Machine builders and maintenance fitters need an adjustable mechanical pressure switch for hydraulic units, pumps and compressors. It screws into a pressure port and signals when oil, water or air passes a set pressure. Many of these places have no electronics and no auxiliary supply, so it must work on pressure alone. Users need one circuit that opens and one that closes at the same point.

The fitter sets the trip point on the machine, against a gauge, with a common hand tool. The setting must survive vibration, and must be out of reach while the electrical connection is made. Starting surges and pressure spikes are normal. If the pressure seal ever fails, the electrical end must not burst.

It is a middle-priced product: it must last for years unattended, but it competes with many similar switches.

| Need | Target or limit |
|---|---|
| Trip point, rising | settable from 5 to 50 bar |
| Overpressure | 100 bar, no leak or damage, at any setting |
| Reset below trip point | 5 bar at most |
| Contact load | 1 A at 250 V AC; 2 A at 24 V DC |
| Port | G1/4 to ISO 228, 14 mm deep, flat sealing face with washer |
| Tightening in the port | 25 N m |
| Electrical connection | cable socket to EN 175301-803 form A: contacts 18 mm apart, flat blades 6.3 x 0.8 mm, M3 centre screw |
| Overall height, stud and contacts included | 75 mm at most |
| Width | 38 mm at most |
| Mass | 120 g at most |
| Protection, socket fitted | IP65 |
| Fluid and surroundings | -10 to 75 °C |
| Volume | 20,000 a year |

**Design reasoning**

**Eight newtons at one end, eighty at the other**

The range is ten to one, and the same moving part must work a contact at both ends. A small snap switch needs about 1 N at its button, 1.5 N at most. The pressure area has to make that small at 5 bar without needing a huge spring at 50 bar.

A bare piston with a sliding seal is the simplest. On a 4.5 mm piston (15.9 mm²), however, 5 bar gives only 8 N. Each newton of seal friction is 0.63 bar, and it counts once going up and once coming down. With 2 N of friction the reset falls 2.5 bar, half the setting. A rubber diaphragm pressing on a wide plate has little friction, but even the 6.6 mm inside the sealing bead of a 9.2 mm diaphragm has 34 mm², so 50 bar would take a 171 N spring.

I combine them. The diaphragm seals, and a greased 4.5 mm piston behind it sets the area: 8 N at 5 bar, 80 N at 50 bar, 159 N at 100 bar. A 6 mm piston would need 141 N at 50 bar, and the spring below would go from 51% to about 91% of its wire's strength.

The diaphragm is NBR, which suits oil, water and air, with a 0.8 mm web and a 1.5 mm bead squeezed to 1.15 mm, or 23%. A 0.05 mm polyimide film behind it keeps the rubber out of the gap round the piston. The piston rests 0.25 mm below flat and stops 0.25 mm above it, so the diaphragm is nearly flat when the contact changes and adds little force. The fluid enters through a 1.2 mm hole; a full stroke draws only 8 mm³ through it, so it hardly softens spikes.

The spring is 1.3 mm music wire, 10.4 mm outside, with three active coils: 12.9 N/mm, or 8.1 bar a millimetre. At the highest setting and full stroke it carries 6.75 × 12.9 = 87 N. That is 8 × 87 × 9.1 / (π × 1.3³) = 918 MPa, about 1,100 MPa with the curvature, or 51% of a 2,140 MPa wire. It is then 7.15 mm long and solid at 6.5 mm. I have it preset so that it doesn't settle in use.

**Keeping the piston straight and the switch alive**

The switch can't sit on the axis, because the adjusting key must come down there, and above the screw it would also add height. So it lies beside the screw, and a 2 mm push rod reaches it 6.4 mm off the axis.

That offset tilts the piston: 1.5 N × 6.4 mm = 9.6 N mm. The bush that guides the stem has only 1.1 mm of straight bore between its eased edges, so alone it would see side forces of nearly 9 N, more than the 8 N that moves the piston at 5 bar. I make the piston a cup round the spring, with a second guide at its rim, 15 mm higher. The side force drops to 0.64 N, and the guide costs no height.

The contact snaps after 0.3 mm. After 0.5 mm the piston's rim meets the roof of the brass spring cage, with the button 0.2 mm past its snap, of the 0.3 mm that it allows. Overpressure therefore goes into metal. To hold that 0.2 mm across the tolerances I grade the push rods in 0.05 mm steps and pick one for each switch.

The cage screws into the body on M20 x 1 and clamps the bush. At 12 N m it presses with about 12 / (0.2 × 0.020) = 3,000 N, against 694 N from 100 bar on the 9.4 mm pocket.

An M3 screw pushes the upper spring seat down through 6.2 mm, about 4 bar a turn. At the low end the seat meets the cage's roof; at the high end the screw's head lands in the cage. An O-ring on the head rubs in a plastic sleeve to hold the setting. The 2 mm key passes through the plug's M3 insert, so the socket's own screw closes the way to the adjustment.

**Closing the head on four leads**

A metal housing would be strong, but the outer switch pins would lie only 2.6 mm from it before solder. I mould it in flame-retardant PA6-GF30 instead. The switch's corner, 11.3 mm from the axis, sets the bore, and the outside comes to 27 mm. A 4 mm vent under the label lets pressure out if the diaphragm tears.

A plug that screws into the housing would twist its leads. Mine goes straight down: two keys enter slots in the switch carrier, which fit one way only, and a separate ring nut clamps the flange. The leads are 51 to 56 mm between joints, so that the plug can be held 45 mm off for soldering. Their slack lies round the carrier's sleeve, behind guards that keep it from the keys.

The earth blade stands 2.5 mm above the others and mates first. All four blades are flat, 6.3 x 0.8 mm. Contacts folded into channels would be much stiffer, but at 5 mm wide and 2.1 mm deep they would leave the standard's section.

**What 20,000 a year pays for**

That volume carries moulds and press tools, but the precise metal parts stay turned. The body is 304 hexagon bar, 24 across flats. Bush, upper seat and cage are free-cutting brass, and piston and rod are 303. Faces and bores that must agree are cut in one chucking. The adjusting screw is cold-headed with a rolled thread. Housing, carrier, plug base and ring nut are injection moulded with draft; the housing needs two slides and an unscrewing core. The plug base is moulded round its blades and insert. The blades are stamped and tinned, and the diaphragm is compression moulded. Microswitch, O-rings, insert, small screws, earth tag and washer are bought.

Assembly runs upward from the body: diaphragm, film, bush, piston, spring, seat, cage. Then come the adjusting screw, housing, graded rod, and the carrier with its switch already staked and wired. The earth tag follows. The plug is soldered, lowered and clamped. After proof and setting, the label closes the vent.

**Against the brief**

- Trip range: to be tested. By calculation it runs from (0.35 × 12.9 + 1) / 15.9, about 3.5 bar, to about 54 bar. The diaphragm's true working area decides the ends, and only about 0.2 mm of spring length is in hand below 5 bar.
- 100 bar: to be tested. The clamp has 3,000 N against 694 N; every switch is proofed.
- Reset: to be tested. I estimate 1.5 bar below at 5 bar and 3.7 bar at 50 bar. The small gap at high settings means that a pump with strong ripple can make the contact chatter; it needs a damper or a delay. The model has neither, so this stays open: the inlet must get a damper, or the buyer be asked to fit a delay.
- Circuits: met; one changeover snap opens one and closes the other, with no supply.
- Contact load: met; the changeover microswitch is rated 1 A at 250 V AC and 2 A at 24 V DC. Insulation is to be tested: the middle pin comes within 3.1 mm of the fully raised screw, before solder.
- Port: met, with a 12 mm stud for 14 mm of depth.
- Tightening: met. 25 N m pulls with about 9,500 N on 90 mm² of stud, or 105 MPa. With half the torque twisting it too, at 43 MPa, that makes 129 MPa, against at least 190 MPa for 304.
- Socket: spacing, M3 thread and the section of all four blades met. Flat contacts are less stiff than folded ones, so bending under a skewed socket is to be tested.
- Height: met, 66.3 mm of 75. Width: met, 34 mm of 38, over the ring nut.
- Mass: met, 100 g of 120.
- IP65: to be tested with socket and gasket. Without them the M3 insert is open.
- Temperature: to be tested, chiefly on the rubber.
- Common tool: met, a 2 mm hexagon key. Setting out of reach when connected: met. Holding it under vibration: to be tested.
- Torn seal: to be tested; the label must lift in time.
- Years unattended, with surges and spikes: not shown. The buyer must give the number of switchings and the height of the spikes, for a life test of diaphragm, film and microswitch.
- Price level: not costed, which must be done before release. Hand soldering and tucking four leads is the labour that I accept for a short head. The earth path also runs through a thread with locking adhesive, so each switch gets an earth test.

design.py (build123d, millimetres) builds the pieces and their assembly, and ends with product, the parts list, where each made piece names the folder of its shop programs. Its other words: bodies: what moves as one, the first standing still; joins: how the copies of a body hold; joints: a tree, each at 0 in the pose drawn; after: joints that move first; holds_by: the pair that keeps a setting, or hand, or load; flexible: thin and springy; stops: copies that meet at the end of a range; followers: pushed along until they touch; springs: their two ends; order: each copy with the way it comes from, and how far; show: about six seconds of the product at work; stands: false if it is held, hung or bolted down; mounted: what a wall, door or bench holds; set: formed after fitting; bends: pressed aside as the other moves; in_place: wound, tied or threaded where it sits; yearly: how many are made in a year; spec: the ratings, loads, sizes and flows of such a product; harnesses: wires and cables with their ends, holds and runs, cut to length.

FILE: design.py
"""Adjustable pressure switch, 5 to 50 bar, with a G1/4 stud and a form A plug."""
from math import cos, radians, sin, tan

from build123d import *


DRAFT, DEEP_DRAFT, ROOT_R = 0.5, 1, 0.5  # degrees on moulded walls and in the housing's bore, and the radius at their roots
BREAK = 0.3  # broken edges
LEAD = 0.6  # chamfer at the start of a 1 mm thread
RELIEF_W = 2  # run-out of a 1 mm thread
SLOPE = tan(radians(30))  # chamfers on hexagons
POINT = tan(radians(20))  # point of a 140 degree drill

# Body, of cold-drawn bar; the stud is G1/4 A to ISO 228 and seals with a washer on its shoulder at 25 N m
STUD_D, STUD_ROOT, STUD_PITCH, STUD_L, STUD_LEAD = 13.16, 11.45, 1.337, 12, 1
UNDERCUT_D, UNDERCUT_W = 11.2, 2.1
HEX_AF, HEX_D, HEX_H = 24, 26.5, 14.5
SHOULDER_D, HEX_FACE_D = 23, 24.4
HEX_TOP = STUD_L + HEX_H
INLET_D, INLET_L, THROTTLE_D = 4, 9, 1.2
POCKET_Z, POCKET_D, POCKET_H = 14.8, 9.4, 1.2  # holds the diaphragm
CHAMBER_D, CHAMBER_H = 5.5, 0.4  # keeps the dished diaphragm off the throttle hole
PILOT_D, PILOT_H, BODY_RELIEF_D = 18.8, 0.9, 20.2  # the pilot holds the guide bush until the cage centres it

# Diaphragm, backing film and guide bush
DIAPHRAGM_D, WEB_T, BEAD_W, BEAD_H = 9.2, 0.8, 1.3, 1.5  # the bead is squeezed 23 %
FILM_T = 0.05  # bridges the gap round the piston and keeps the rubber out of it
BUSH_D, BUSH_H, BUSH_RIM = 18.5, 2.2, 1.4
BORE_D, CAGE_BORE = 4.5, 15  # both H7; 15.9 mm2 give 8 N at 5 bar and 80 N at 50 bar
REGISTER_D = CAGE_BORE - 0.02  # brings the two bores in line
EDGE_R = 0.8  # on bore and piston: the diaphragm flexes over twice this width

# Piston: a greased cup round the spring, guided at both ends, 15 apart; its rim lifts the push rod
PISTON_D, LAND_D, LAND_H = BORE_D - 0.03, CAGE_BORE - 0.04, 1.5
REST_D, REST_H, FLOOR_T = 7, 0.2, 1  # only this shoulder lies on the bush
SHELL_D, SHELL_BORE, BREATHER_D = 12.6, 11, 2
STROKE, TRIP, PROUD = 0.5, 0.3, 0.25  # the contact snaps at TRIP; it resets at PROUD, with the diaphragm flat, about 1.2 bar and 5 % lower

# Range spring, of music wire, preset, ends closed and ground to length within 0.1, and its seat
WIRE_D, SPRING_D, COILS, SPRING_FREE = 1.3, 10.4, 3, 13.9  # 12.9 N/mm, 8.1 bar a millimetre; 7.15 long at the least, solid at 6.5
PRELOAD = 0.05
CAP_D, CAP_T, CUP_D, CUP_H, HUB_D, HUB_L = 10, 0.8, 3.2, 1.5, 7.6, 2.5

# Spring cage and adjusting screw
CAGE_THREAD, CAGE_PITCH, CAGE_THREAD_L = 20, 1, 16.2  # M20 x 1
CAGE_D, CAGE_H = 18.6, 20.1
CAGE_AF, FLAT_H, FLAT_ANGLE = 17, 3.5, 45
HOLE_CIRCLE, TAP_D, DOWEL_HOLE, DOWEL_DEPTH = 12.8, 2, 3, 2.2  # M2
CARRIER_SCREWS, DOWELS, EARTH_SCREW = (-15, 195), (17, 163), 255  # degrees round the hole circle
SCREW_D, SCREW_PITCH, SCREW_BLANK, SCREW_SINK = 3, 0.5, 2.68, 3.6  # M3, rolled
TIP_D, TIP_H = 1.2, 0.6  # the seat swivels on this point
SCREW_HEAD_D, SCREW_HEAD_H, KEY_AF, KEY_H = 5, 2.3, 2.05, 1.3  # takes a 2 mm key, which passes the M3 insert
BRAKE, GROOVE_D, GROOVE_Z, GROOVE_W = (3.5, 1), 3.7, 0.5, 1.3  # an O-ring on the head rubs in the carrier and keeps the setting
ADJUST, SETTING = 6.2, 3  # the seat's travel from the roof: all of it, 54 bar; as delivered, 28 bar
IDLE = 0.4  # the screw backs this far off the seat, so the moulded stop has no part in the lowest setting

# Push rod, picked from lengths 0.05 apart so that each switch on its carrier snaps 0.2 before the piston meets the roof
ROD_D, ROD_HOLE, ROD_ANGLE = 2, 2.1, 103

# Microswitch, bought in its 250 V version with solder eyes; it snaps at 1 N, resets 0.05 back and may be pressed 0.3 further
SWITCH_L, SWITCH_H, SWITCH_T, SWITCH_FOOT = 12.8, 6.5, 5.8, 1.5
SWITCH_PITCH, SWITCH_HOLE = 6.5, 2
BUTTON_X, BUTTON_D, BUTTON_SNAP = -1.5, 1.6, 5.5
BUTTON_REST = BUTTON_SNAP + TRIP  # 0.1 short of free, so the button keeps the rod down
PIN_PITCH, PIN_W, PIN_T, PIN_L, PIN_EYE_D, PIN_EYE_Z, TIP_R = 5.08, 1.6, 0.5, 2.8, 0.9, 1.8, 0.6

# Switch carrier, dowelled and screwed down flat on the cage
SWITCH_Y = 3.5  # the switch lies beside the adjusting screw
FOOT_T, M2_CLEAR, DOWEL_D, DOWEL_L = 2, 2.2, 2.9, 2
TAG_ROOM_W, TAG_ROOM_Y = 9.2, -3
SLEEVE_D, SLEEVE_BORE, SLEEVE_H, SLEEVE_LEAD = 7.4, 5.4, 8.2, 0.5
WALL_L, WALL_T = 15.4, 1.3  # carries the switch, and shuts the leads' well off from its button and the push rod
EAR_L, EAR_H = 4.9, 2.3  # an ear on each end of the wall takes the leads' side pull and flexing off the switch's pins
LEAD_HOLE, LEAD_HOLES = 1.2, (-6.2, 6.2, -4.2)  # for the leads to blades 1, 2 and 3, 1.0 across; level with the pins' eyes
PEG_D, STAKE_D, STAKE_H = 1.9, 3, 0.6
RING_D, RING_BORE, RING_H, SLOT_H = 22.2, 18.6, 6.8, 3.5
KEYS, KEY_ARC, SLOT_ARC = (225, 315), 44, 46  # degrees; the plug's keys enter the slots one way only, as the switch bars the others
GUARD_BORE, GUARD_T, GUARD_ROOT_T, GUARD_H, GUARD_ARC = 16, 1.1, 2, 12, 20  # each key runs down behind a guard, so it can't catch a lead

# Housing, an insulator round the live parts, and label
HOUSING_D, HOUSING_SHOWN = 27, 16.5
HOUSING_PITCH, HOUSING_THREAD_L, HOUSING_RELIEF_D = 1, 5.2, 25.6  # M27 x 1
HOUSING_BORE, HOUSING_FLOOR, HOUSING_THREAD_TOP = 23.2, 6.5, 6
FOOT_SEAL, FOOT_RECESS_D, FOOT_RECESS_H = (20, 1), 22.6, 0.8  # O-ring squeezed 20 %
HEAD_SEAL, SPIGOT_D, MOUTH_D, MOUTH_H = (21, 1.2), 21.7, 23.6, 2.7  # O-ring squeezed 22 %; the spigot has no draft
MOUTH_LEAD, MOUTH_ANGLE = 1, 20  # leads the O-ring in
VENT_D, VENT_Z = 4, 9  # sealed by the label, which lifts if a torn diaphragm lets pressure in
LABEL_T, LABEL_H, LABEL_BORE = 0.1, 15.3, HOUSING_D + 0.04  # with its glue line
LABEL_WRAP = 350  # degrees; the gap is at the back

# Ring nut
NUT_AF, NUT_D, NUT_H, NUT_FACE_D = 32, 34, 10.5, 31.5
NUT_TURN = 63  # degrees, as tightened
LIP_D, LIP_T, NUT_MOUTH_D, NUT_MOUTH_H = 24, 1.5, 27.4, 1.5

# Terminal base and blades: plug EN 175301-803 form A, blades 18 apart round an M3 thread
HEAD_TURN = 29  # degrees from the front to the earth blade
COLLAR_D, COLLAR_H, COLLAR_HOLE = 4.8, 0.7, 3.2
FACE_D, FLANGE_D, FLANGE_T, PLAY = 23.7, 25.6, 1.3, 0.2
STEP_H, SKIRT_H, SKIRT_BORE, KEY_L = 1.1, 3, 18.6, 6.4
INSERT_THREAD, INSERT_D, INSERT_L = 3, 4, 4
BOSS_D, BOSS_H, HAUNCH_D, HAUNCH_H = 6.5, 7.5, 13, 5  # keeps the adjusting screw below the socket's screw, 8 down at 5 bar
BLADE_SPAN, BLADE_W, BLADE_T, BLADE_CHAMFER = 18, 6.3, 0.8, 1.3
CONTACTS, EARTH = (90, -90, 0), 180  # degrees from the switch's side: blades 1, 2, 3 and earth
CONTACT_H, EARTH_H = 10.3, 12.8  # earth mates first
DETENT_D, DETENT_DROP = 1.6, 4.4
WINDOW_W, WINDOW_Z, WINDOW_R, EARTH_WINDOW_H, CONTACT_WINDOW_H = 1.7, 0.1, 0.4, 1.8, 1
ROOT_H, WAIST_W, LUG_W, LUG_L, EYE_D = 1.6, 1.4, 2.6, SKIRT_H + 2.5, 1  # the eye stands clear of the skirt for soldering
LUG_COVER = 0.9  # plastic round each lug, down to the end of the skirt

# Earth tag and its spring washer, bought
WASHER_D, WASHER_T = 5, 0.5
TAG_D, TAG_T, TAG_BEND, TAG_TAIL, TAG_W, TAG_RISE, TAG_TURN = 4.2, 0.3, 3, 6, 2.2, 45, 12

# Leads, hooked through their eyes and soldered; they reach the head held 45 off, and earth goes taut last
WIRE, AMPS = "AWG24 PTFE 600 V", 2
SIDE_LEAD_L, MIDDLE_LEAD_L, EARTH_LEAD_L = 51, 54, 56  # between the joints
LOOPS = {  # nested round the sleeve, innermost first: degrees round it, radius, height above the cage
    "NO": [(210, 5, 8.2), (239, 5.9, 6.2), (264, 5.6, 4.6), (301, 4.7, 4.1), (337, 5.2, 5.7), (343, 5.8, 8.5),
           (327, 5.6, 10.8), (297, 5.2, 11.6), (257, 4.9, 11.4), (212, 5.3, 11.6), (176, 5.8, 11.6), (143, 6, 11.1)],
    "COM": [(208, 6.3, 8.2), (232, 6.9, 6.2), (251, 6.4, 4.3), (280, 4.9, 3), (322, 4.3, 3.5), (357, 4.7, 5.7),
            (4, 5.3, 8.9), (349, 5.9, 11.4), (323, 6.4, 12.4), (297, 6.3, 12.3), (260, 6.1, 11.6), (224, 6, 10.7)],
    "NC": [(343, 6.9, 8.3), (322, 6.7, 6.8), (285, 6.8, 4.2), (263, 7.1, 3.1), (238, 6.3, 3.1), (205, 6.3, 4.8),
           (195, 7.1, 7.3), (205, 7.4, 9.9), (225, 7.5, 11.3), (252, 7.3, 11.4), (284, 7.1, 11.2), (312, 7, 10.7)],
    "PE": [(274, 8.4, 3.4), (254, 8.2, 3), (225, 7.2, 3), (201, 8, 5.1), (197, 8.4, 8.5), (205, 8.1, 11.7), (229, 7.7, 12.6),
           (259, 7.2, 12.5), (298, 7.6, 12.5), (327, 7.8, 12.4), (341, 8.4, 10.3), (341, 8.2, 6.9), (325, 7.4, 5.1), (299, 7.5, 5.8)]}

# Heights in the product
BUSH_Z = POCKET_Z + POCKET_H
CAGE_Z = BUSH_Z + BUSH_RIM
CAGE_TOP = CAGE_Z + CAGE_H
PISTON_Z = BUSH_Z - PROUD
SPRING_Z = BUSH_Z + BUSH_H + FLOOR_T
SPRING_FITTED = SPRING_FREE - PRELOAD - SETTING
CAP_Z = SPRING_Z + SPRING_FITTED
ROOF_Z = CAP_Z + CAP_T + SETTING
ROD_Z = ROOF_Z - STROKE
ROD_L, PISTON_L = CAGE_TOP - ROD_Z, ROD_Z - PISTON_Z
SWITCH_Z = CAGE_TOP + BUTTON_REST
LEAD_Z = SWITCH_Z + SWITCH_FOOT + PIN_EYE_Z
NUT_Z = HEX_TOP + HOUSING_SHOWN
BASE_Z = NUT_Z + NUT_H
BASE_T = LIP_T + FLANGE_T
HOUSING_H = BASE_Z - BASE_T - HEX_TOP
SCREW_Z = BASE_Z - BOSS_H - SCREW_HEAD_H - IDLE - SETTING
SCREW_STOP = SCREW_Z + SETTING - ADJUST
SCREW_L = SCREW_Z - (CAP_Z + CAP_T - CUP_H)

UP = (Align.CENTER, Align.CENTER, Align.MIN)
DOWN = (Align.CENTER, Align.CENTER, Align.MAX)


def section(*points):
    """Half section of a round piece, from (diameter, height) points."""
    with BuildSketch(Plane.XZ) as half:
        Polygon(*[(d / 2, z) for d, z in points], align=None)
    return half.sketch


def rims(piece, z, *diameters):
    """The round edges of these diameters at the height z."""
    circles = piece.edges().filter_by(GeomType.CIRCLE).filter_by_position(Axis.Z, z - 0.01, z + 0.01)
    return [edge for edge in circles if round(2 * edge.radius, 2) in diameters]


def lean(height, draft=DRAFT):
    """What the draft takes off a diameter over this height."""
    return 2 * height * tan(radians(draft))


def key_sectors(inner_d, outer_d, arc):
    """Outline of the plug's keys, or of their slots, with radial flanks."""
    half = outer_d * tan(radians(arc / 2))
    with BuildSketch() as sector:
        Circle(outer_d / 2)
        Polygon((0, 0), (outer_d, -half), (outer_d, half), align=None, mode=Mode.INTERSECT)
        Circle(inner_d / 2, mode=Mode.SUBTRACT)
    return [Rot(0, 0, angle) * sector.sketch for angle in KEYS]


def on_circle(angle):
    """A place on the cage's hole circle."""
    return HOLE_CIRCLE / 2 * cos(radians(angle)), HOLE_CIRCLE / 2 * sin(radians(angle))


BODY_OUTSIDE = [
    (STUD_D - 2 * STUD_LEAD, 0), (STUD_D, STUD_LEAD),
    (STUD_D, STUD_L - UNDERCUT_W - (STUD_D - UNDERCUT_D) / 2 * SLOPE),
    (UNDERCUT_D, STUD_L - UNDERCUT_W), (UNDERCUT_D, STUD_L), (SHOULDER_D, STUD_L),
    (HEX_D, STUD_L + (HEX_D - SHOULDER_D) / 2 * SLOPE),
    (HEX_D, HEX_TOP - (HEX_D - HEX_FACE_D) / 2), (HEX_FACE_D, HEX_TOP)]


def make_body():
    with BuildPart() as body:
        revolve(section((0, 0), *BODY_OUTSIDE, (0, HEX_TOP)), Axis.Z)
        with BuildSketch():
            RegularPolygon(HEX_AF / 2, 6, major_radius=False)
        extrude(amount=HEX_TOP, mode=Mode.INTERSECT)
        for d, floor in ((CAGE_THREAD, BUSH_Z + PILOT_H), (PILOT_D, BUSH_Z), (POCKET_D, POCKET_Z),
                         (CHAMBER_D, POCKET_Z - CHAMBER_H), (THROTTLE_D, 0)):
            with Locations((0, 0, floor)):
                Cylinder(d / 2, HEX_TOP, align=UP, mode=Mode.SUBTRACT)
        with Locations((0, 0, BUSH_Z + PILOT_H)):  # thread relief
            Cylinder(BODY_RELIEF_D / 2, RELIEF_W, align=UP, mode=Mode.SUBTRACT)
        inlet = section((0, 0), (INLET_D, 0), (INLET_D, INLET_L), (0, INLET_L + INLET_D / 2 * POINT))
        revolve(inlet, Axis.Z, mode=Mode.SUBTRACT)
    return body.part


def make_diaphragm():
    with BuildPart() as diaphragm:  # flat and unsqueezed, as moulded; in use it follows the piston
        Cylinder(DIAPHRAGM_D / 2, BEAD_H - BEAD_W / 2, align=DOWN)
        with Locations((0, 0, -WEB_T)):
            Cylinder(DIAPHRAGM_D / 2 - BEAD_W, BEAD_H, align=DOWN, mode=Mode.SUBTRACT)
        with BuildSketch(Plane.XZ):  # rim bead, on the wet side
            with Locations(((DIAPHRAGM_D - BEAD_W) / 2, BEAD_W / 2 - BEAD_H)):
                Circle(BEAD_W / 2)
            split(bisect_by=Plane.XZ.offset(BEAD_H - BEAD_W / 2))
        revolve(axis=Axis.Z)
    return diaphragm.part


def make_backing_film():
    with BuildPart() as film:  # flat, as cut; in use it follows the piston
        Cylinder(DIAPHRAGM_D / 2, FILM_T, align=DOWN)
    return film.part


BUSH_OUTSIDE = [
    (BUSH_D - 2 * BREAK, 0), (BUSH_D, BREAK), (BUSH_D, BUSH_RIM), (REGISTER_D, BUSH_RIM),
    (REGISTER_D, BUSH_H - BREAK / 2), (REGISTER_D - BREAK, BUSH_H)]


def make_guide_bush():
    with BuildPart() as bush:
        revolve(section((0, 0), *BUSH_OUTSIDE, (0, BUSH_H)), Axis.Z)
        Hole(BORE_D / 2)
        fillet(rims(bush, 0, BORE_D), EDGE_R)
        chamfer(rims(bush, BUSH_H, BORE_D), BREAK)
    return bush.part


PISTON_OUTSIDE = [
    (PISTON_D, 0), (PISTON_D, PROUD + BUSH_H), (REST_D, PROUD + BUSH_H), (SHELL_D, PROUD + BUSH_H + REST_H),
    (SHELL_D, PISTON_L - LAND_H - 2 * BREAK), (LAND_D - 2 * BREAK, PISTON_L - LAND_H - 2 * BREAK), (LAND_D, PISTON_L - LAND_H - BREAK),
    (LAND_D, PISTON_L - BREAK), (LAND_D - 2 * BREAK, PISTON_L)]


def make_piston():
    with BuildPart() as piston:
        revolve(section((0, 0), *PISTON_OUTSIDE, (0, PISTON_L)), Axis.Z)
        fillet(rims(piston, 0, PISTON_D), EDGE_R)
        with Locations((0, 0, PISTON_L)):
            Hole(SHELL_BORE / 2, ROD_Z - SPRING_Z)
        with Locations(Plane.YZ * Pos(0, PISTON_L / 2)):  # no air is trapped on either side of the shell
            Hole(BREATHER_D / 2)
    return piston.part


def make_range_spring():
    with BuildPart() as spring:  # the room that its coils fill
        Cylinder(SPRING_D / 2, SPRING_FITTED, align=UP)
        Hole(SPRING_D / 2 - WIRE_D)
    return spring.part


def make_upper_seat():
    with BuildPart() as seat:
        Cylinder(CAP_D / 2, CAP_T, align=UP)
        Cylinder(HUB_D / 2, HUB_L, align=DOWN)
        with Locations((0, 0, CAP_T)):
            Hole(CUP_D / 2, CUP_H)
    return seat.part


CAGE_OUTSIDE = [
    (CAGE_THREAD - 2 * LEAD, 0), (CAGE_THREAD, LEAD), (CAGE_THREAD, CAGE_THREAD_L - (CAGE_THREAD - CAGE_D) / 2),
    (CAGE_D, CAGE_THREAD_L), (CAGE_D, CAGE_H - BREAK), (CAGE_D - 2 * BREAK, CAGE_H)]


def make_spring_cage():
    with BuildPart() as cage:
        revolve(section((0, 0), *CAGE_OUTSIDE, (0, CAGE_H)), Axis.Z)
        Cylinder(CAGE_BORE / 2, ROOF_Z - CAGE_Z, align=UP, mode=Mode.SUBTRACT)  # its roof takes the overpressure
        chamfer(rims(cage, 0, CAGE_BORE), BREAK)
        with Locations((0, 0, CAGE_H)):
            Hole(SLEEVE_BORE / 2, CAGE_TOP - SCREW_STOP)
        with Locations((0, 0, SCREW_STOP - CAGE_Z)):
            CounterSinkHole(SCREW_D / 2, SCREW_SINK / 2, counter_sink_angle=90)
        with Locations(on_circle(ROD_ANGLE)):
            Hole(ROD_HOLE / 2)
        with Locations(*map(on_circle, (*CARRIER_SCREWS, EARTH_SCREW))):
            Hole(TAP_D / 2)
        with Locations(*[(*on_circle(angle), CAGE_H) for angle in DOWELS]):
            Hole(DOWEL_HOLE / 2, DOWEL_DEPTH)
        with BuildSketch(Plane.XY.offset(CAGE_H)):  # spanner flats
            with PolarLocations(CAGE_AF / 2, 2, FLAT_ANGLE):
                Rectangle(FLAT_H, CAGE_D, align=(Align.MIN, Align.CENTER))
        extrude(amount=-FLAT_H, mode=Mode.SUBTRACT)
    return cage.part


def make_adjusting_screw():
    with BuildPart() as screw:
        Cylinder(SCREW_HEAD_D / 2, SCREW_HEAD_H, align=UP)
        fillet(screw.edges().sort_by(Axis.Z)[-1], BREAK)
        with BuildSketch(Plane.XY.offset(GROOVE_Z)):
            Circle(SCREW_HEAD_D)
            Circle(GROOVE_D / 2, mode=Mode.SUBTRACT)
        extrude(amount=GROOVE_W, mode=Mode.SUBTRACT)
        revolve(section((0, 0), (SCREW_BLANK, 0), (SCREW_BLANK, -SCREW_PITCH), (SCREW_D, -SCREW_PITCH),
                        (SCREW_D, TIP_H - SCREW_L), (TIP_D, -SCREW_L), (0, -SCREW_L)), Axis.Z)
        with BuildSketch(Plane.XY.offset(SCREW_HEAD_H)):
            RegularPolygon(KEY_AF / 2, 6, major_radius=False)
        extrude(amount=-KEY_H, mode=Mode.SUBTRACT)
    return screw.part


def make_push_rod():
    with BuildPart() as rod:
        Cylinder(ROD_D / 2, ROD_L, align=UP)
    return rod.part


def lead_holes():
    with BuildPart() as holes:
        with BuildSketch(Plane.XZ.offset(-SWITCH_Y)):
            with Locations(*[(x, LEAD_Z - CAGE_TOP) for x in LEAD_HOLES]):
                Circle(LEAD_HOLE / 2)
        extrude(amount=WALL_T)
    return holes.part


def make_switch_carrier(staked=True):
    pegs = Plane.XZ.offset(-SWITCH_Y)
    with BuildPart() as carrier:
        with BuildSketch():  # foot, with room for the earth tag on the bare cage
            Circle((RING_D + RING_BORE) / 4)
            with Locations((0, TAG_ROOM_Y)):
                Rectangle(TAG_ROOM_W, RING_D, align=(Align.CENTER, Align.MAX), mode=Mode.SUBTRACT)
        extrude(amount=FOOT_T)
        revolve(section((RING_BORE, 0), (RING_D, 0), (RING_D - lean(RING_H), RING_H), (RING_BORE + lean(RING_H), RING_H)), Axis.Z)
        with BuildSketch(Plane.XY.offset(RING_H - SLOT_H)):
            add(key_sectors(RING_BORE - 1, RING_D + 1, SLOT_ARC))
        extrude(amount=SLOT_H, taper=-DRAFT, mode=Mode.SUBTRACT)
        for thick, height in ((GUARD_ROOT_T, RING_H - SLOT_H), (GUARD_T, GUARD_H)):  # guards, joined to the ring below the slots
            with BuildSketch():
                for angle in KEYS:
                    SlotArc(Edge.make_circle((GUARD_BORE + thick) / 2, start_angle=angle - GUARD_ARC / 2, end_angle=angle + GUARD_ARC / 2), thick)
            extrude(amount=height, taper=DRAFT)
        fillet(carrier.edges().group_by(Axis.Z)[-1], BREAK)
        with BuildSketch():
            Circle(SLEEVE_D / 2)
        extrude(amount=SLEEVE_H, taper=DRAFT)
        for length, height in ((RING_BORE, RING_H), (WALL_L, SLEEVE_H + EAR_H)):  # wall, joined to the ring
            with BuildSketch():
                with Locations((0, SWITCH_Y)):
                    Rectangle(length, 2 * WALL_T)
            extrude(amount=height, taper=DRAFT)
        with BuildSketch(Plane.XY.offset(SLEEVE_H)):  # between the ears, room for the plug's boss
            with Locations((0, SWITCH_Y)):
                Rectangle(WALL_L - 2 * EAR_L, 2 * WALL_T)
        extrude(amount=EAR_H, taper=-DRAFT, mode=Mode.SUBTRACT)
        add(lead_holes(), mode=Mode.SUBTRACT)
        split(bisect_by=pegs)
        revolve(section((0, 0), (SLEEVE_BORE + SLEEVE_LEAD, 0), (SLEEVE_BORE, SLEEVE_LEAD), (SLEEVE_BORE - lean(SLEEVE_H), SLEEVE_H), (0, SLEEVE_H)),
                Axis.Z, mode=Mode.SUBTRACT)
        with Locations(*map(on_circle, CARRIER_SCREWS)):
            Hole(M2_CLEAR / 2)
        with Locations(*map(on_circle, DOWELS)):
            Cylinder(DOWEL_D / 2, DOWEL_L, align=DOWN)
        set_pegs = ((SWITCH_HOLE, 0, SWITCH_T), (STAKE_D, SWITCH_T, STAKE_H))  # heat-staking swells them to fill the switch's holes
        moulded_pegs = ((PEG_D, 0, sum(length * (d / PEG_D) ** 2 for d, _, length in set_pegs)),)
        for d, start, length in set_pegs if staked else moulded_pegs:
            with BuildSketch(pegs.offset(-start)):
                with Locations(*[(side * SWITCH_PITCH / 2, SWITCH_Z - CAGE_TOP) for side in (-1, 1)]):
                    Circle(d / 2)
            extrude(amount=-length)
    return carrier.part


HOUSING_INSIDE = [
    (MOUTH_D + 2 * MOUTH_LEAD * tan(radians(MOUTH_ANGLE)), HOUSING_H), (MOUTH_D, HOUSING_H - MOUTH_LEAD),
    (MOUTH_D - lean(MOUTH_H - MOUTH_LEAD, DEEP_DRAFT), HOUSING_H - MOUTH_H), (HOUSING_BORE, HOUSING_H - MOUTH_H),
    (HOUSING_BORE - lean(HOUSING_H - MOUTH_H - HOUSING_FLOOR, DEEP_DRAFT), HOUSING_FLOOR), (CAGE_THREAD, HOUSING_THREAD_TOP),
    (CAGE_THREAD, FOOT_RECESS_H), (FOOT_RECESS_D, FOOT_RECESS_H), (FOOT_RECESS_D, 0)]


def make_housing():
    thread_z = HOUSING_H - HOUSING_THREAD_L
    with BuildPart() as housing:
        revolve(section(
            (HOUSING_D - 2 * BREAK, 0), (HOUSING_D, BREAK), (HOUSING_D, thread_z - RELIEF_W), (HOUSING_RELIEF_D, thread_z - RELIEF_W),
            (HOUSING_RELIEF_D, thread_z), (HOUSING_D, thread_z), (HOUSING_D, HOUSING_H - LEAD), (HOUSING_D - 2 * LEAD, HOUSING_H),
            *HOUSING_INSIDE), Axis.Z)
        with BuildSketch(Plane.XZ):
            with Locations((0, VENT_Z)):
                Circle(VENT_D / 2)
        extrude(amount=HOUSING_D, mode=Mode.SUBTRACT)
    return housing.part


def make_label():
    with BuildPart() as label:
        with BuildSketch(Plane.XZ):
            with Locations((LABEL_BORE / 2, 0)):
                Rectangle(LABEL_T, LABEL_H, align=Align.MIN)
        revolve(axis=Axis.Z, revolution_arc=LABEL_WRAP)
    return label.part


NUT_CHAMFER = (NUT_D - NUT_FACE_D) / 2 * SLOPE  # the mould parts where the lower chamfer ends


def make_ring_nut():
    top_d = NUT_D - 2 * (NUT_H - 2 * NUT_CHAMFER) * tan(radians(DRAFT))
    with BuildPart() as nut:
        with BuildSketch(Plane.XY.offset(NUT_CHAMFER)) as hexagon:
            RegularPolygon(NUT_AF / 2, 6, major_radius=False)
        extrude(amount=NUT_H, taper=DRAFT)
        extrude(hexagon.sketch, amount=-NUT_CHAMFER)
        revolve(section((0, 0), (NUT_FACE_D, 0), (NUT_D, NUT_CHAMFER), (top_d, NUT_H - NUT_CHAMFER), (NUT_FACE_D, NUT_H), (0, NUT_H)),
                Axis.Z, mode=Mode.INTERSECT)
        for d, depth in ((NUT_MOUTH_D, NUT_MOUTH_H), (HOUSING_D, NUT_H - LIP_T), (LIP_D, NUT_H)):
            Cylinder(d / 2, depth, align=UP, mode=Mode.SUBTRACT)
        fillet(rims(nut, NUT_H - LIP_T, HOUSING_D), ROOT_R)
    return nut.part


def blade_lug():
    """Below a blade: a waist that keys it in the plastic, and a solder lug."""
    with BuildSketch() as lug:
        with Locations((0, -(ROOT_H + BASE_T) / 2)):
            Rectangle(WAIST_W, BASE_T - ROOT_H)
        with Locations((0, -BASE_T - LUG_L / 2)):
            Rectangle(LUG_W, LUG_L)
        fillet(lug.vertices().group_by(Axis.Y)[0], WINDOW_R)
        with Locations((0, -BASE_T - LUG_L + LUG_W / 2)):
            Circle(EYE_D / 2, mode=Mode.SUBTRACT)
    return lug.sketch


def blade_holes(height, window_h):
    with BuildSketch() as holes:
        with Locations((0, height - DETENT_DROP)):
            Circle(DETENT_D / 2)
        with Locations((0, WINDOW_Z + window_h / 2)):
            RectangleRounded(WINDOW_W, window_h, WINDOW_R)
    return holes.sketch


def flat_blade(height, window_h):
    with BuildPart() as blade:
        with BuildSketch(Plane.XZ) as outline:
            with Locations((0, (height - ROOT_H) / 2)):
                Rectangle(BLADE_W, height + ROOT_H)
            chamfer(outline.vertices().group_by(Axis.Y)[-1], BLADE_CHAMFER)
            add(blade_lug())
            add(blade_holes(height, window_h), mode=Mode.SUBTRACT)
        extrude(amount=BLADE_T / 2, both=True)
    return blade.part


def make_earth_blade():
    return flat_blade(EARTH_H, EARTH_WINDOW_H)


def make_contact_blade():
    return flat_blade(CONTACT_H, CONTACT_WINDOW_H)


def blade_place(angle):
    return Rot(0, 0, angle) * Pos(0, BLADE_SPAN / 2, 0)


def make_terminal_base():
    blades = [*[blade_place(angle) * make_contact_blade() for angle in CONTACTS], blade_place(EARTH) * make_earth_blade()]
    step, bottom = -BASE_T - STEP_H, -BASE_T - SKIRT_H
    with BuildPart() as base:
        revolve(section(
            (COLLAR_HOLE, COLLAR_H), (COLLAR_D, COLLAR_H), (COLLAR_D + COLLAR_H, 0), (FACE_D - lean(LIP_T), 0), (FACE_D, -LIP_T),
            (FLANGE_D - lean(FLANGE_T), -LIP_T), (FLANGE_D, -BASE_T), (MOUTH_D - PLAY, -BASE_T), (MOUTH_D - PLAY - lean(STEP_H), step),
            (SPIGOT_D, step), (SPIGOT_D, bottom + BREAK), (SPIGOT_D - BREAK, bottom), (SKIRT_BORE, bottom),
            (SKIRT_BORE - lean(SKIRT_H), -BASE_T), (HAUNCH_D, -BASE_T), (BOSS_D, -HAUNCH_H), (BOSS_D - lean(BOSS_H - HAUNCH_H), -BOSS_H),
            (COLLAR_HOLE + lean(BOSS_H - INSERT_L), -BOSS_H), (COLLAR_HOLE, -INSERT_L), (INSERT_D, -INSERT_L), (INSERT_D, 0), (COLLAR_HOLE, 0)), Axis.Z)
        with BuildSketch(Plane.XY.offset(bottom)):  # covers round the lugs
            with Locations(*map(blade_place, (*CONTACTS, EARTH))):
                RectangleRounded(LUG_W + 2 * LUG_COVER, BLADE_T + 2 * LUG_COVER, ROOT_R)
        extrude(amount=SKIRT_H, taper=-DRAFT)
        with BuildSketch(Plane.XY.offset(bottom)):  # keys
            add(key_sectors(SKIRT_BORE, SPIGOT_D - BREAK, KEY_ARC))
        extrude(amount=-KEY_L, taper=DRAFT)
        add(blades, mode=Mode.SUBTRACT)
    return base.part


# Bought parts

def make_insert():
    with BuildPart() as insert:  # its knurl is left off
        Cylinder(INSERT_D / 2, INSERT_L, align=DOWN)
        Hole(INSERT_THREAD / 2)
    return insert.part


def make_o_ring(bore, cord):
    with BuildPart() as ring:  # unsqueezed
        Torus((bore + cord) / 2, cord / 2)
    return ring.part


def make_pan_screw(length):
    with BuildPart() as screw:  # ISO 7045 M2
        Cylinder(2, 1.6, align=UP)
        fillet(screw.edges().sort_by(Axis.Z)[-1], 0.9)
        Cylinder(TAP_D / 2, length, align=DOWN)
        with Locations((0, 0, 1.6)):
            for angle in (0, 90):
                Box(2, 0.5, 1, rotation=(0, 0, angle), align=DOWN, mode=Mode.SUBTRACT)
    return screw.part


def make_spring_washer():
    with BuildPart() as washer:  # DIN 137 M2, pressed flat
        Cylinder(WASHER_D / 2, WASHER_T, align=UP)
        Hole(M2_CLEAR / 2)
    return washer.part


def make_earth_tag():
    with BuildPart() as tag:
        Cylinder(TAG_D / 2, TAG_T, align=UP)
        with Locations((TAG_BEND / 2, 0, 0)):
            Box(TAG_BEND, TAG_W, TAG_T, align=UP)
        with Locations(Location((TAG_BEND, 0, TAG_T / 2), (0, -TAG_RISE, 0))):
            Cylinder(TAG_T / 2, TAG_W, rotation=(90, 0, 0))
            Box(TAG_TAIL - TAG_W / 2, TAG_W, TAG_T, align=(Align.MIN, Align.CENTER, Align.CENTER))
            with Locations((TAG_TAIL - TAG_W / 2, 0, 0)):
                Cylinder(TAG_W / 2, TAG_T)
                Hole(EYE_D / 2, TAG_T)
        Hole(M2_CLEAR / 2, TAG_T)
    return tag.part


def make_switch_case():
    """The switch's pieces have their origin between its holes, on the face that lies on the carrier; the button points down."""
    with BuildPart() as case:
        with BuildSketch(Plane.XZ) as outline:
            with Locations((0, SWITCH_FOOT - SWITCH_H / 2)):
                Rectangle(SWITCH_L, SWITCH_H)
            chamfer(outline.vertices(), 0.4)
            with GridLocations(SWITCH_PITCH, 0, 2, 1):
                Circle(SWITCH_HOLE / 2, mode=Mode.SUBTRACT)
        extrude(amount=-SWITCH_T)
        with Locations((BUTTON_X, SWITCH_T / 2, SWITCH_FOOT - SWITCH_H)):
            Cylinder(BUTTON_D / 2 + 0.05, 2.2, align=UP, mode=Mode.SUBTRACT)
    return case.part


def make_switch_button():
    with BuildPart() as button:
        with Locations((BUTTON_X, SWITCH_T / 2, -BUTTON_REST)):
            Cylinder(BUTTON_D / 2, 2.1, align=UP)
        fillet(button.edges().sort_by(Axis.Z)[0], BREAK)
    return button.part


def make_switch_pins():
    with BuildPart() as pins:  # common, normally open, normally closed
        with Locations((0, SWITCH_T / 2, SWITCH_FOOT)):
            with GridLocations(PIN_PITCH, 0, 3, 1):
                Box(PIN_T, PIN_W, PIN_L, align=UP)
        fillet(pins.edges().filter_by(Axis.X).group_by(Axis.Z)[-1], TIP_R)
        with Locations(Plane.YZ * Pos(SWITCH_T / 2, SWITCH_FOOT + PIN_EYE_Z)):
            Hole(PIN_EYE_D / 2)
    return pins.part


def inside(x=0, y=0, z=0):
    """A place in the frame of the head, which the cage and all on it share."""
    return Rot(0, 0, HEAD_TURN) * Pos(x, y, z)


def point(place):
    return [round(v, 3) for v in place.position]


def thread(male, d, pitch, start, end):
    return {"male": male, "d": d, "pitch": pitch, "from": [0, 0, start], "to": [0, 0, end]}


def way(*direction):
    """A direction in the frame of the head."""
    return point(inside(*Vector(direction).normalized()))


def soldered(copy, eye, out):
    return {"on": copy, "by": "solder", "at": point(eye), "out": way(*out)}


def loop(net):
    """Where a lead's slack lies once the head is on."""
    return [point(inside(z=CAGE_TOP) * Rot(0, 0, angle) * Pos(radius, 0, height)) for angle, radius, height in LOOPS[net]]


def switch_lead(net, colour, n, length, off_pin, off_lug):
    """From a pin of the switch through its hole in the carrier's ear, round its loop, to the lug of blade n."""
    hole = point(inside(LEAD_HOLES[n - 1], SWITCH_Y - WALL_T / 2, LEAD_Z))
    return {"name": f"{net} lead", "after": "Microswitch terminals-1",  # soldered to the switch on the bench
            "ends": {"switch": soldered("Microswitch terminals-1", PIN[n - 1], off_pin), "blade": soldered(BLADES[n - 1], EYE[n - 1], off_lug)},
            "runs": [{"via": ["switch", length, hole, *loop(net), "blade"], "dressed": True}],
            "wires": [[net, "switch.1", "blade.1", f"{WIRE} {colour}", AMPS]]}


def put(copy, travel=60):
    return {"put": [copy], "from": [0, 0, 1], "travel": travel}

SWITCH_PLACE = inside(0, SWITCH_Y, SWITCH_Z)
TAG_PLACE = inside(*on_circle(EARTH_SCREW), CAGE_TOP) * Rot(0, 0, TAG_TURN)

if __name__ == "__main__":
    contact, carrier_screw = make_contact_blade(), make_pan_screw(5)
    assembly = Compound(children=[
        Rot(0, 0, 30) * make_body(),  # Body-1
        Pos(0, 0, BUSH_Z - FILM_T) * make_diaphragm(),  # Diaphragm-1
        Pos(0, 0, BUSH_Z) * make_backing_film(),  # Backing film-1
        Pos(0, 0, BUSH_Z) * make_guide_bush(),  # Guide bush-1
        Pos(0, 0, PISTON_Z) * make_piston(),  # Piston-1
        Pos(0, 0, SPRING_Z) * make_range_spring(),  # Range spring-1
        Pos(0, 0, CAP_Z) * make_upper_seat(),  # Upper spring seat-1
        inside(z=CAGE_Z) * make_spring_cage(),  # Spring cage-1
        Pos(0, 0, SCREW_Z) * make_adjusting_screw(),  # Adjusting screw-1
        Pos(0, 0, SCREW_Z + GROOVE_Z + GROOVE_W / 2) * make_o_ring(*BRAKE),  # Brake O-ring-1
        inside(*on_circle(ROD_ANGLE), ROD_Z) * make_push_rod(),  # Push rod-1
        Pos(0, 0, HEX_TOP + FOOT_RECESS_H / 2) * make_o_ring(*FOOT_SEAL),  # Housing O-ring-1
        Pos(0, 0, HEX_TOP) * Rot(0, 0, 90) * make_housing(),  # Housing-1
        inside(z=CAGE_TOP) * make_switch_carrier(),  # Switch carrier-1
        SWITCH_PLACE * make_switch_case(),  # Microswitch case-1
        SWITCH_PLACE * make_switch_button(),  # Microswitch button-1
        SWITCH_PLACE * make_switch_pins(),  # Microswitch terminals-1
        *[inside(*on_circle(angle), CAGE_TOP + FOOT_T) * carrier_screw for angle in CARRIER_SCREWS],  # Carrier screw
        TAG_PLACE * make_earth_tag(),  # Earth tag-1
        TAG_PLACE * Pos(0, 0, TAG_T) * make_spring_washer(),  # Earth washer-1
        TAG_PLACE * Pos(0, 0, TAG_T + WASHER_T) * make_pan_screw(4),  # Earth screw-1
        Pos(0, 0, BASE_Z - BASE_T - (STEP_H + MOUTH_H) / 2) * make_o_ring(*HEAD_SEAL),  # Head O-ring-1
        inside(z=BASE_Z) * make_terminal_base(),  # Terminal base-1
        *[inside(z=BASE_Z) * blade_place(angle) * contact for angle in CONTACTS],  # Contact blade
        inside(z=BASE_Z) * blade_place(EARTH) * make_earth_blade(),  # Earth blade-1
        Pos(0, 0, BASE_Z) * make_insert(),  # Threaded insert-1
        Pos(0, 0, NUT_Z) * Rot(0, 0, NUT_TURN) * make_ring_nut(),  # Ring nut-1
        Pos(0, 0, HEX_TOP + BREAK) * Rot(0, 0, 270 - LABEL_WRAP / 2) * make_label(),  # Label-1
    ])

MICROSWITCH = "subminiature microswitch 12.8 x 6.5 x 5.8, changeover, solder eyes, 1 A 250 V AC, 2 A 24 V DC"
PIN = [SWITCH_PLACE * Pos(x, SWITCH_T / 2, SWITCH_FOOT + PIN_EYE_Z) for x in (-PIN_PITCH, PIN_PITCH, 0)]
EYE = [inside(z=BASE_Z) * blade_place(angle) * Pos(0, 0, LUG_W / 2 - BASE_T - LUG_L) for angle in (*CONTACTS, EARTH)]
TAG_EYE = TAG_PLACE * Location((TAG_BEND, 0, TAG_T / 2), (0, -TAG_RISE, 0)) * Pos(TAG_TAIL - TAG_W / 2, 0, 0)
BLADES = ["Contact blade-1", "Contact blade-2", "Contact blade-3", "Earth blade-1"]
LOCKED_THREADS = [("Spring cage-1", "Body-1"), ("Housing-1", "Spring cage-1"), ("Ring nut-1", "Housing-1"),
                  ("Carrier screw-1", "Spring cage-1"), ("Carrier screw-2", "Spring cage-1")]
TURNS = 360 / SCREW_PITCH  # degrees a millimetre

product = {
    "name": "Adjustable pressure switch, 5 to 50 bar",
    "yearly": 20000,
    "pieces": {
        "Body": {"folder": "body", "material": "stainless steel 304", "finish": "stainless steel",
                 "threads": [thread(True, STUD_D, STUD_PITCH, 0, STUD_L - UNDERCUT_W), thread(False, CAGE_THREAD, CAGE_PITCH, BUSH_Z + PILOT_H + RELIEF_W, HEX_TOP)]},
        "Diaphragm": {"folder": "diaphragm", "material": "rubber NBR", "finish": "black rubber"},
        "Backing film": {"folder": "backing_film", "material": "polyimide film", "finish": "#c8841e plastic", "flexible": True},
        "Guide bush": {"folder": "guide_bush", "material": "brass C360", "finish": "brass"},
        "Piston": {"folder": "piston", "material": "stainless steel 303", "finish": "stainless steel"},
        "Range spring": {"folder": "range_spring", "material": "spring steel", "finish": "blackened steel"},
        "Upper spring seat": {"folder": "upper_seat", "material": "brass C360", "finish": "brass"},
        "Spring cage": {"folder": "spring_cage", "material": "brass C360", "finish": "brass",
                        "threads": [thread(True, CAGE_THREAD, CAGE_PITCH, 0, CAGE_THREAD_L),
                                    thread(False, SCREW_D, SCREW_PITCH, ROOF_Z - CAGE_Z, SCREW_STOP - CAGE_Z)]},
        "Adjusting screw": {"folder": "adjusting_screw", "material": "bolt steel 23MnB4", "finish": "zinc steel",
                            "threads": [thread(True, SCREW_D, SCREW_PITCH, -SCREW_L, -SCREW_PITCH)]},
        "Push rod": {"folder": "push_rod", "material": "stainless steel 303", "finish": "stainless steel"},
        "Housing": {"folder": "housing", "material": "PA6-GF30 V0", "finish": "black plastic",
                    "threads": [thread(False, CAGE_THREAD, CAGE_PITCH, FOOT_RECESS_H, HOUSING_THREAD_TOP),
                                thread(True, HOUSING_D, HOUSING_PITCH, HOUSING_H - HOUSING_THREAD_L, HOUSING_H)]},
        "Switch carrier": {"folder": "switch_carrier", "material": "PBT-GF30 V0", "finish": "grey plastic", "set": True},
        "Terminal base": {"folder": "terminal_base", "material": "PA6-GF30 V0", "finish": "black plastic"},
        "Contact blade": {"folder": "contact_blade", "material": "brass C260", "finish": "tinned"},
        "Earth blade": {"folder": "earth_blade", "material": "brass C260", "finish": "tinned"},
        "Ring nut": {"folder": "ring_nut", "material": "PA6-GF30", "finish": "#2e2d32 plastic",
                     "threads": [thread(False, HOUSING_D, HOUSING_PITCH, NUT_MOUTH_H, NUT_H - LIP_T)]},
        "Label": {"folder": "label", "material": "polyester film", "finish": "#d8d8d8 plastic", "flexible": True},
        "Microswitch case": {"bought": MICROSWITCH, "material": "pbt", "finish": "black plastic", "grams": 0.45},
        "Microswitch button": {"bought": MICROSWITCH, "material": "pbt", "finish": "red plastic", "grams": 0.01},
        "Microswitch terminals": {"bought": MICROSWITCH, "material": "brass", "finish": "silver-plated", "grams": 0.05},
        "Housing O-ring": {"bought": "ORING 20x1", "material": "rubber NBR"},
        "Head O-ring": {"bought": "ORING 21x1.2", "material": "rubber NBR"},
        "Brake O-ring": {"bought": "ORING 3.5x1", "material": "rubber NBR"},
        "Carrier screw": {"bought": "ISO7045 M2x5"},
        "Earth washer": {"bought": "DIN137 M2"},
        "Earth screw": {"bought": "ISO7045 M2x4"},
        "Earth tag": {"bought": "solder tag M2, tail bent up 45 deg", "material": "brass, tinned", "finish": "tinned", "grams": 0.06},
        "Threaded insert": {"bought": "INSERT M3x4"},
    },
    "bodies": {"frame": ["Body-1"], "piston": ["Piston-1"], "rod": ["Push rod-1"], "button": ["Microswitch button-1"],
               "screw": ["Adjusting screw-1", "Brake O-ring-1"], "upper seat": ["Upper spring seat-1"]},
    "joins": [["Switch carrier-1", "Microswitch case-1", "stake"], ["Label-1", "Housing-1", "glue"],
              *[[*pair, "glue"] for pair in LOCKED_THREADS],  # screwed, with thread-locking adhesive; the thread carries the load
              *[["Terminal base-1", copy, "overmould"] for copy in (*BLADES, "Threaded insert-1")]],
    "joints": [
        {"name": "stroke", "type": "slide", "on": "frame", "moves": "piston", "at": [0, 0, PISTON_Z + PISTON_L / 2], "axis": [0, 0, 1],
         "range": [0, STROKE], "holds_by": "load"},
        {"name": "rod", "type": "slide", "on": "frame", "moves": "rod", "at": point(inside(*on_circle(ROD_ANGLE), ROD_Z + ROD_L / 2)),
         "axis": [0, 0, 1], "range": [0, STROKE]},
        {"name": "button", "type": "slide", "on": "frame", "moves": "button", "at": point(SWITCH_PLACE * Pos(BUTTON_X, SWITCH_T / 2, -BUTTON_REST)),
         "axis": [0, 0, 1], "range": [0, STROKE]},
        {"name": "setting", "type": "screw", "on": "frame", "moves": "screw", "at": [0, 0, SCREW_STOP], "axis": [0, 0, 1], "pitch": SCREW_PITCH,
         "range": [(SETTING - ADJUST) * TURNS, (SETTING + IDLE) * TURNS], "holds_by": ["Brake O-ring-1", "Switch carrier-1"]},
        {"name": "preload", "type": "slide", "on": "frame", "moves": "upper seat", "at": [0, 0, CAP_Z], "axis": [0, 0, 1],
         "range": [SETTING - ADJUST, SETTING]}],
    "stops": [{"joint": "stroke", "at": 0, "between": ["Piston-1", "Guide bush-1"]},
              {"joint": "stroke", "at": STROKE, "between": ["Piston-1", "Spring cage-1"]},
              {"joint": "preload", "at": SETTING, "between": ["Upper spring seat-1", "Spring cage-1"]},
              {"joint": "setting", "at": (SETTING - ADJUST) * TURNS, "between": ["Adjusting screw-1", "Spring cage-1"]},
              {"joint": "setting", "at": (SETTING + IDLE) * TURNS, "between": ["Adjusting screw-1", "Terminal base-1"]}],
    "followers": [{"joint": "rod", "between": ["Push rod-1", "Piston-1"], "toward": -1},
                  {"joint": "button", "between": ["Microswitch button-1", "Push rod-1"], "toward": -1},
                  {"joint": "preload", "between": ["Upper spring seat-1", "Adjusting screw-1"], "toward": 1}],
    "bends": [["Backing film-1", "Piston-1"]],
    "springs": [{"copy": "Range spring-1", "from": ["piston", [0, 0, SPRING_Z]], "to": ["upper seat", [0, 0, CAP_Z]]}],
    "harnesses": [
        switch_lead("COM", "brown", 1, SIDE_LEAD_L, (-1, -2, 0), (3, -2, 1)),
        switch_lead("NC", "black", 2, SIDE_LEAD_L, (1, -2, 0), (-3, -3, 1)),
        switch_lead("NO", "grey", 3, MIDDLE_LEAD_L, (-1, 0, 0), (-3, -3, 1)),
        {"name": "Earth lead", "after": "Earth tag-1",  # soldered to its tag on the bench
         "ends": {"tag": soldered("Earth tag-1", TAG_EYE, (-1, -1, 0)), "blade": soldered(BLADES[3], EYE[3], (1, 1, -1))},
         "runs": [{"via": ["tag", EARTH_LEAD_L, *loop("PE"), "blade"], "dressed": True}],
         "wires": [["PE", "tag.1", "blade.1", f"{WIRE} green-yellow"]]}],
    "order": [
        {"put": ["Body-1"]}, put("Diaphragm-1"), put("Backing film-1"), put("Guide bush-1"), put("Piston-1"),
        put("Range spring-1"), put("Upper spring seat-1"), put("Spring cage-1"),
        {"group": "screw", "steps": [{"put": ["Adjusting screw-1"]}, put("Brake O-ring-1", 5)]},  # stretched over the head
        put("@screw"), put("Housing O-ring-1"), put("Housing-1"), put("Push rod-1"),
        {"group": "switch", "steps": [{"put": ["Switch carrier-1"]}, {"put": ["Microswitch case-1", "Microswitch button-1", "Microswitch terminals-1"],
                                                                     "from": point(inside(y=1)), "travel": 12}]},
        put("@switch"), put("Carrier screw-1"), put("Carrier screw-2"),
        put("Earth tag-1"), put("Earth washer-1"), put("Earth screw-1"),
        {"group": "head", "steps": [{"put": [*BLADES, "Threaded insert-1"]}, put("Terminal base-1"),  # moulded round them
                                    {"put": ["Head O-ring-1"], "from": [0, 0, -1], "travel": 12}]},
        put("@head"), put("Ring nut-1"),  # the leads are soldered to the lugs first, and tucked inside the guards as the head comes down
        {"put": ["Label-1"], "in_place": "wound"}],  # rolled on by its own adhesive
    "show": [{"move": {"stroke": STROKE}, "seconds": 0.8}, {"move": {"stroke": 0}, "seconds": 0.8},
             {"move": {"setting": (SETTING - ADJUST) * TURNS}, "seconds": 1.5},
             {"move": {"stroke": STROKE}, "seconds": 0.8}, {"move": {"stroke": 0}, "seconds": 0.8}, {"move": {"setting": 0}, "seconds": 1.5}],
    "stands": False,
    "mounted": ["Body-1"],
    "spec": {"size": [NUT_D, None, BASE_Z + EARTH_H], "grams": 100,
             "volts": 250,  # the fuse, 2 A at most, lies in the circuit that it switches
             "ip": 65,  # only with the cable socket, its gasket and its screw fitted; without them the M3 insert is open
             "mates": [["Body-1", "G1/4 male"], ["Terminal base-1", "coil A", [0, 0, BASE_Z], [0, 0, 1]]],
             "work": [{"drive": "stroke", "by": "fluid", "out": "button", "travel": STROKE, "newtons": 1.5, "rated": 80}],  # at 50 bar; the spring takes the rest
             "loads": [{"in": "Body-1", "bar": 100}]},  # the inlet is a dead end: nothing flows through
}
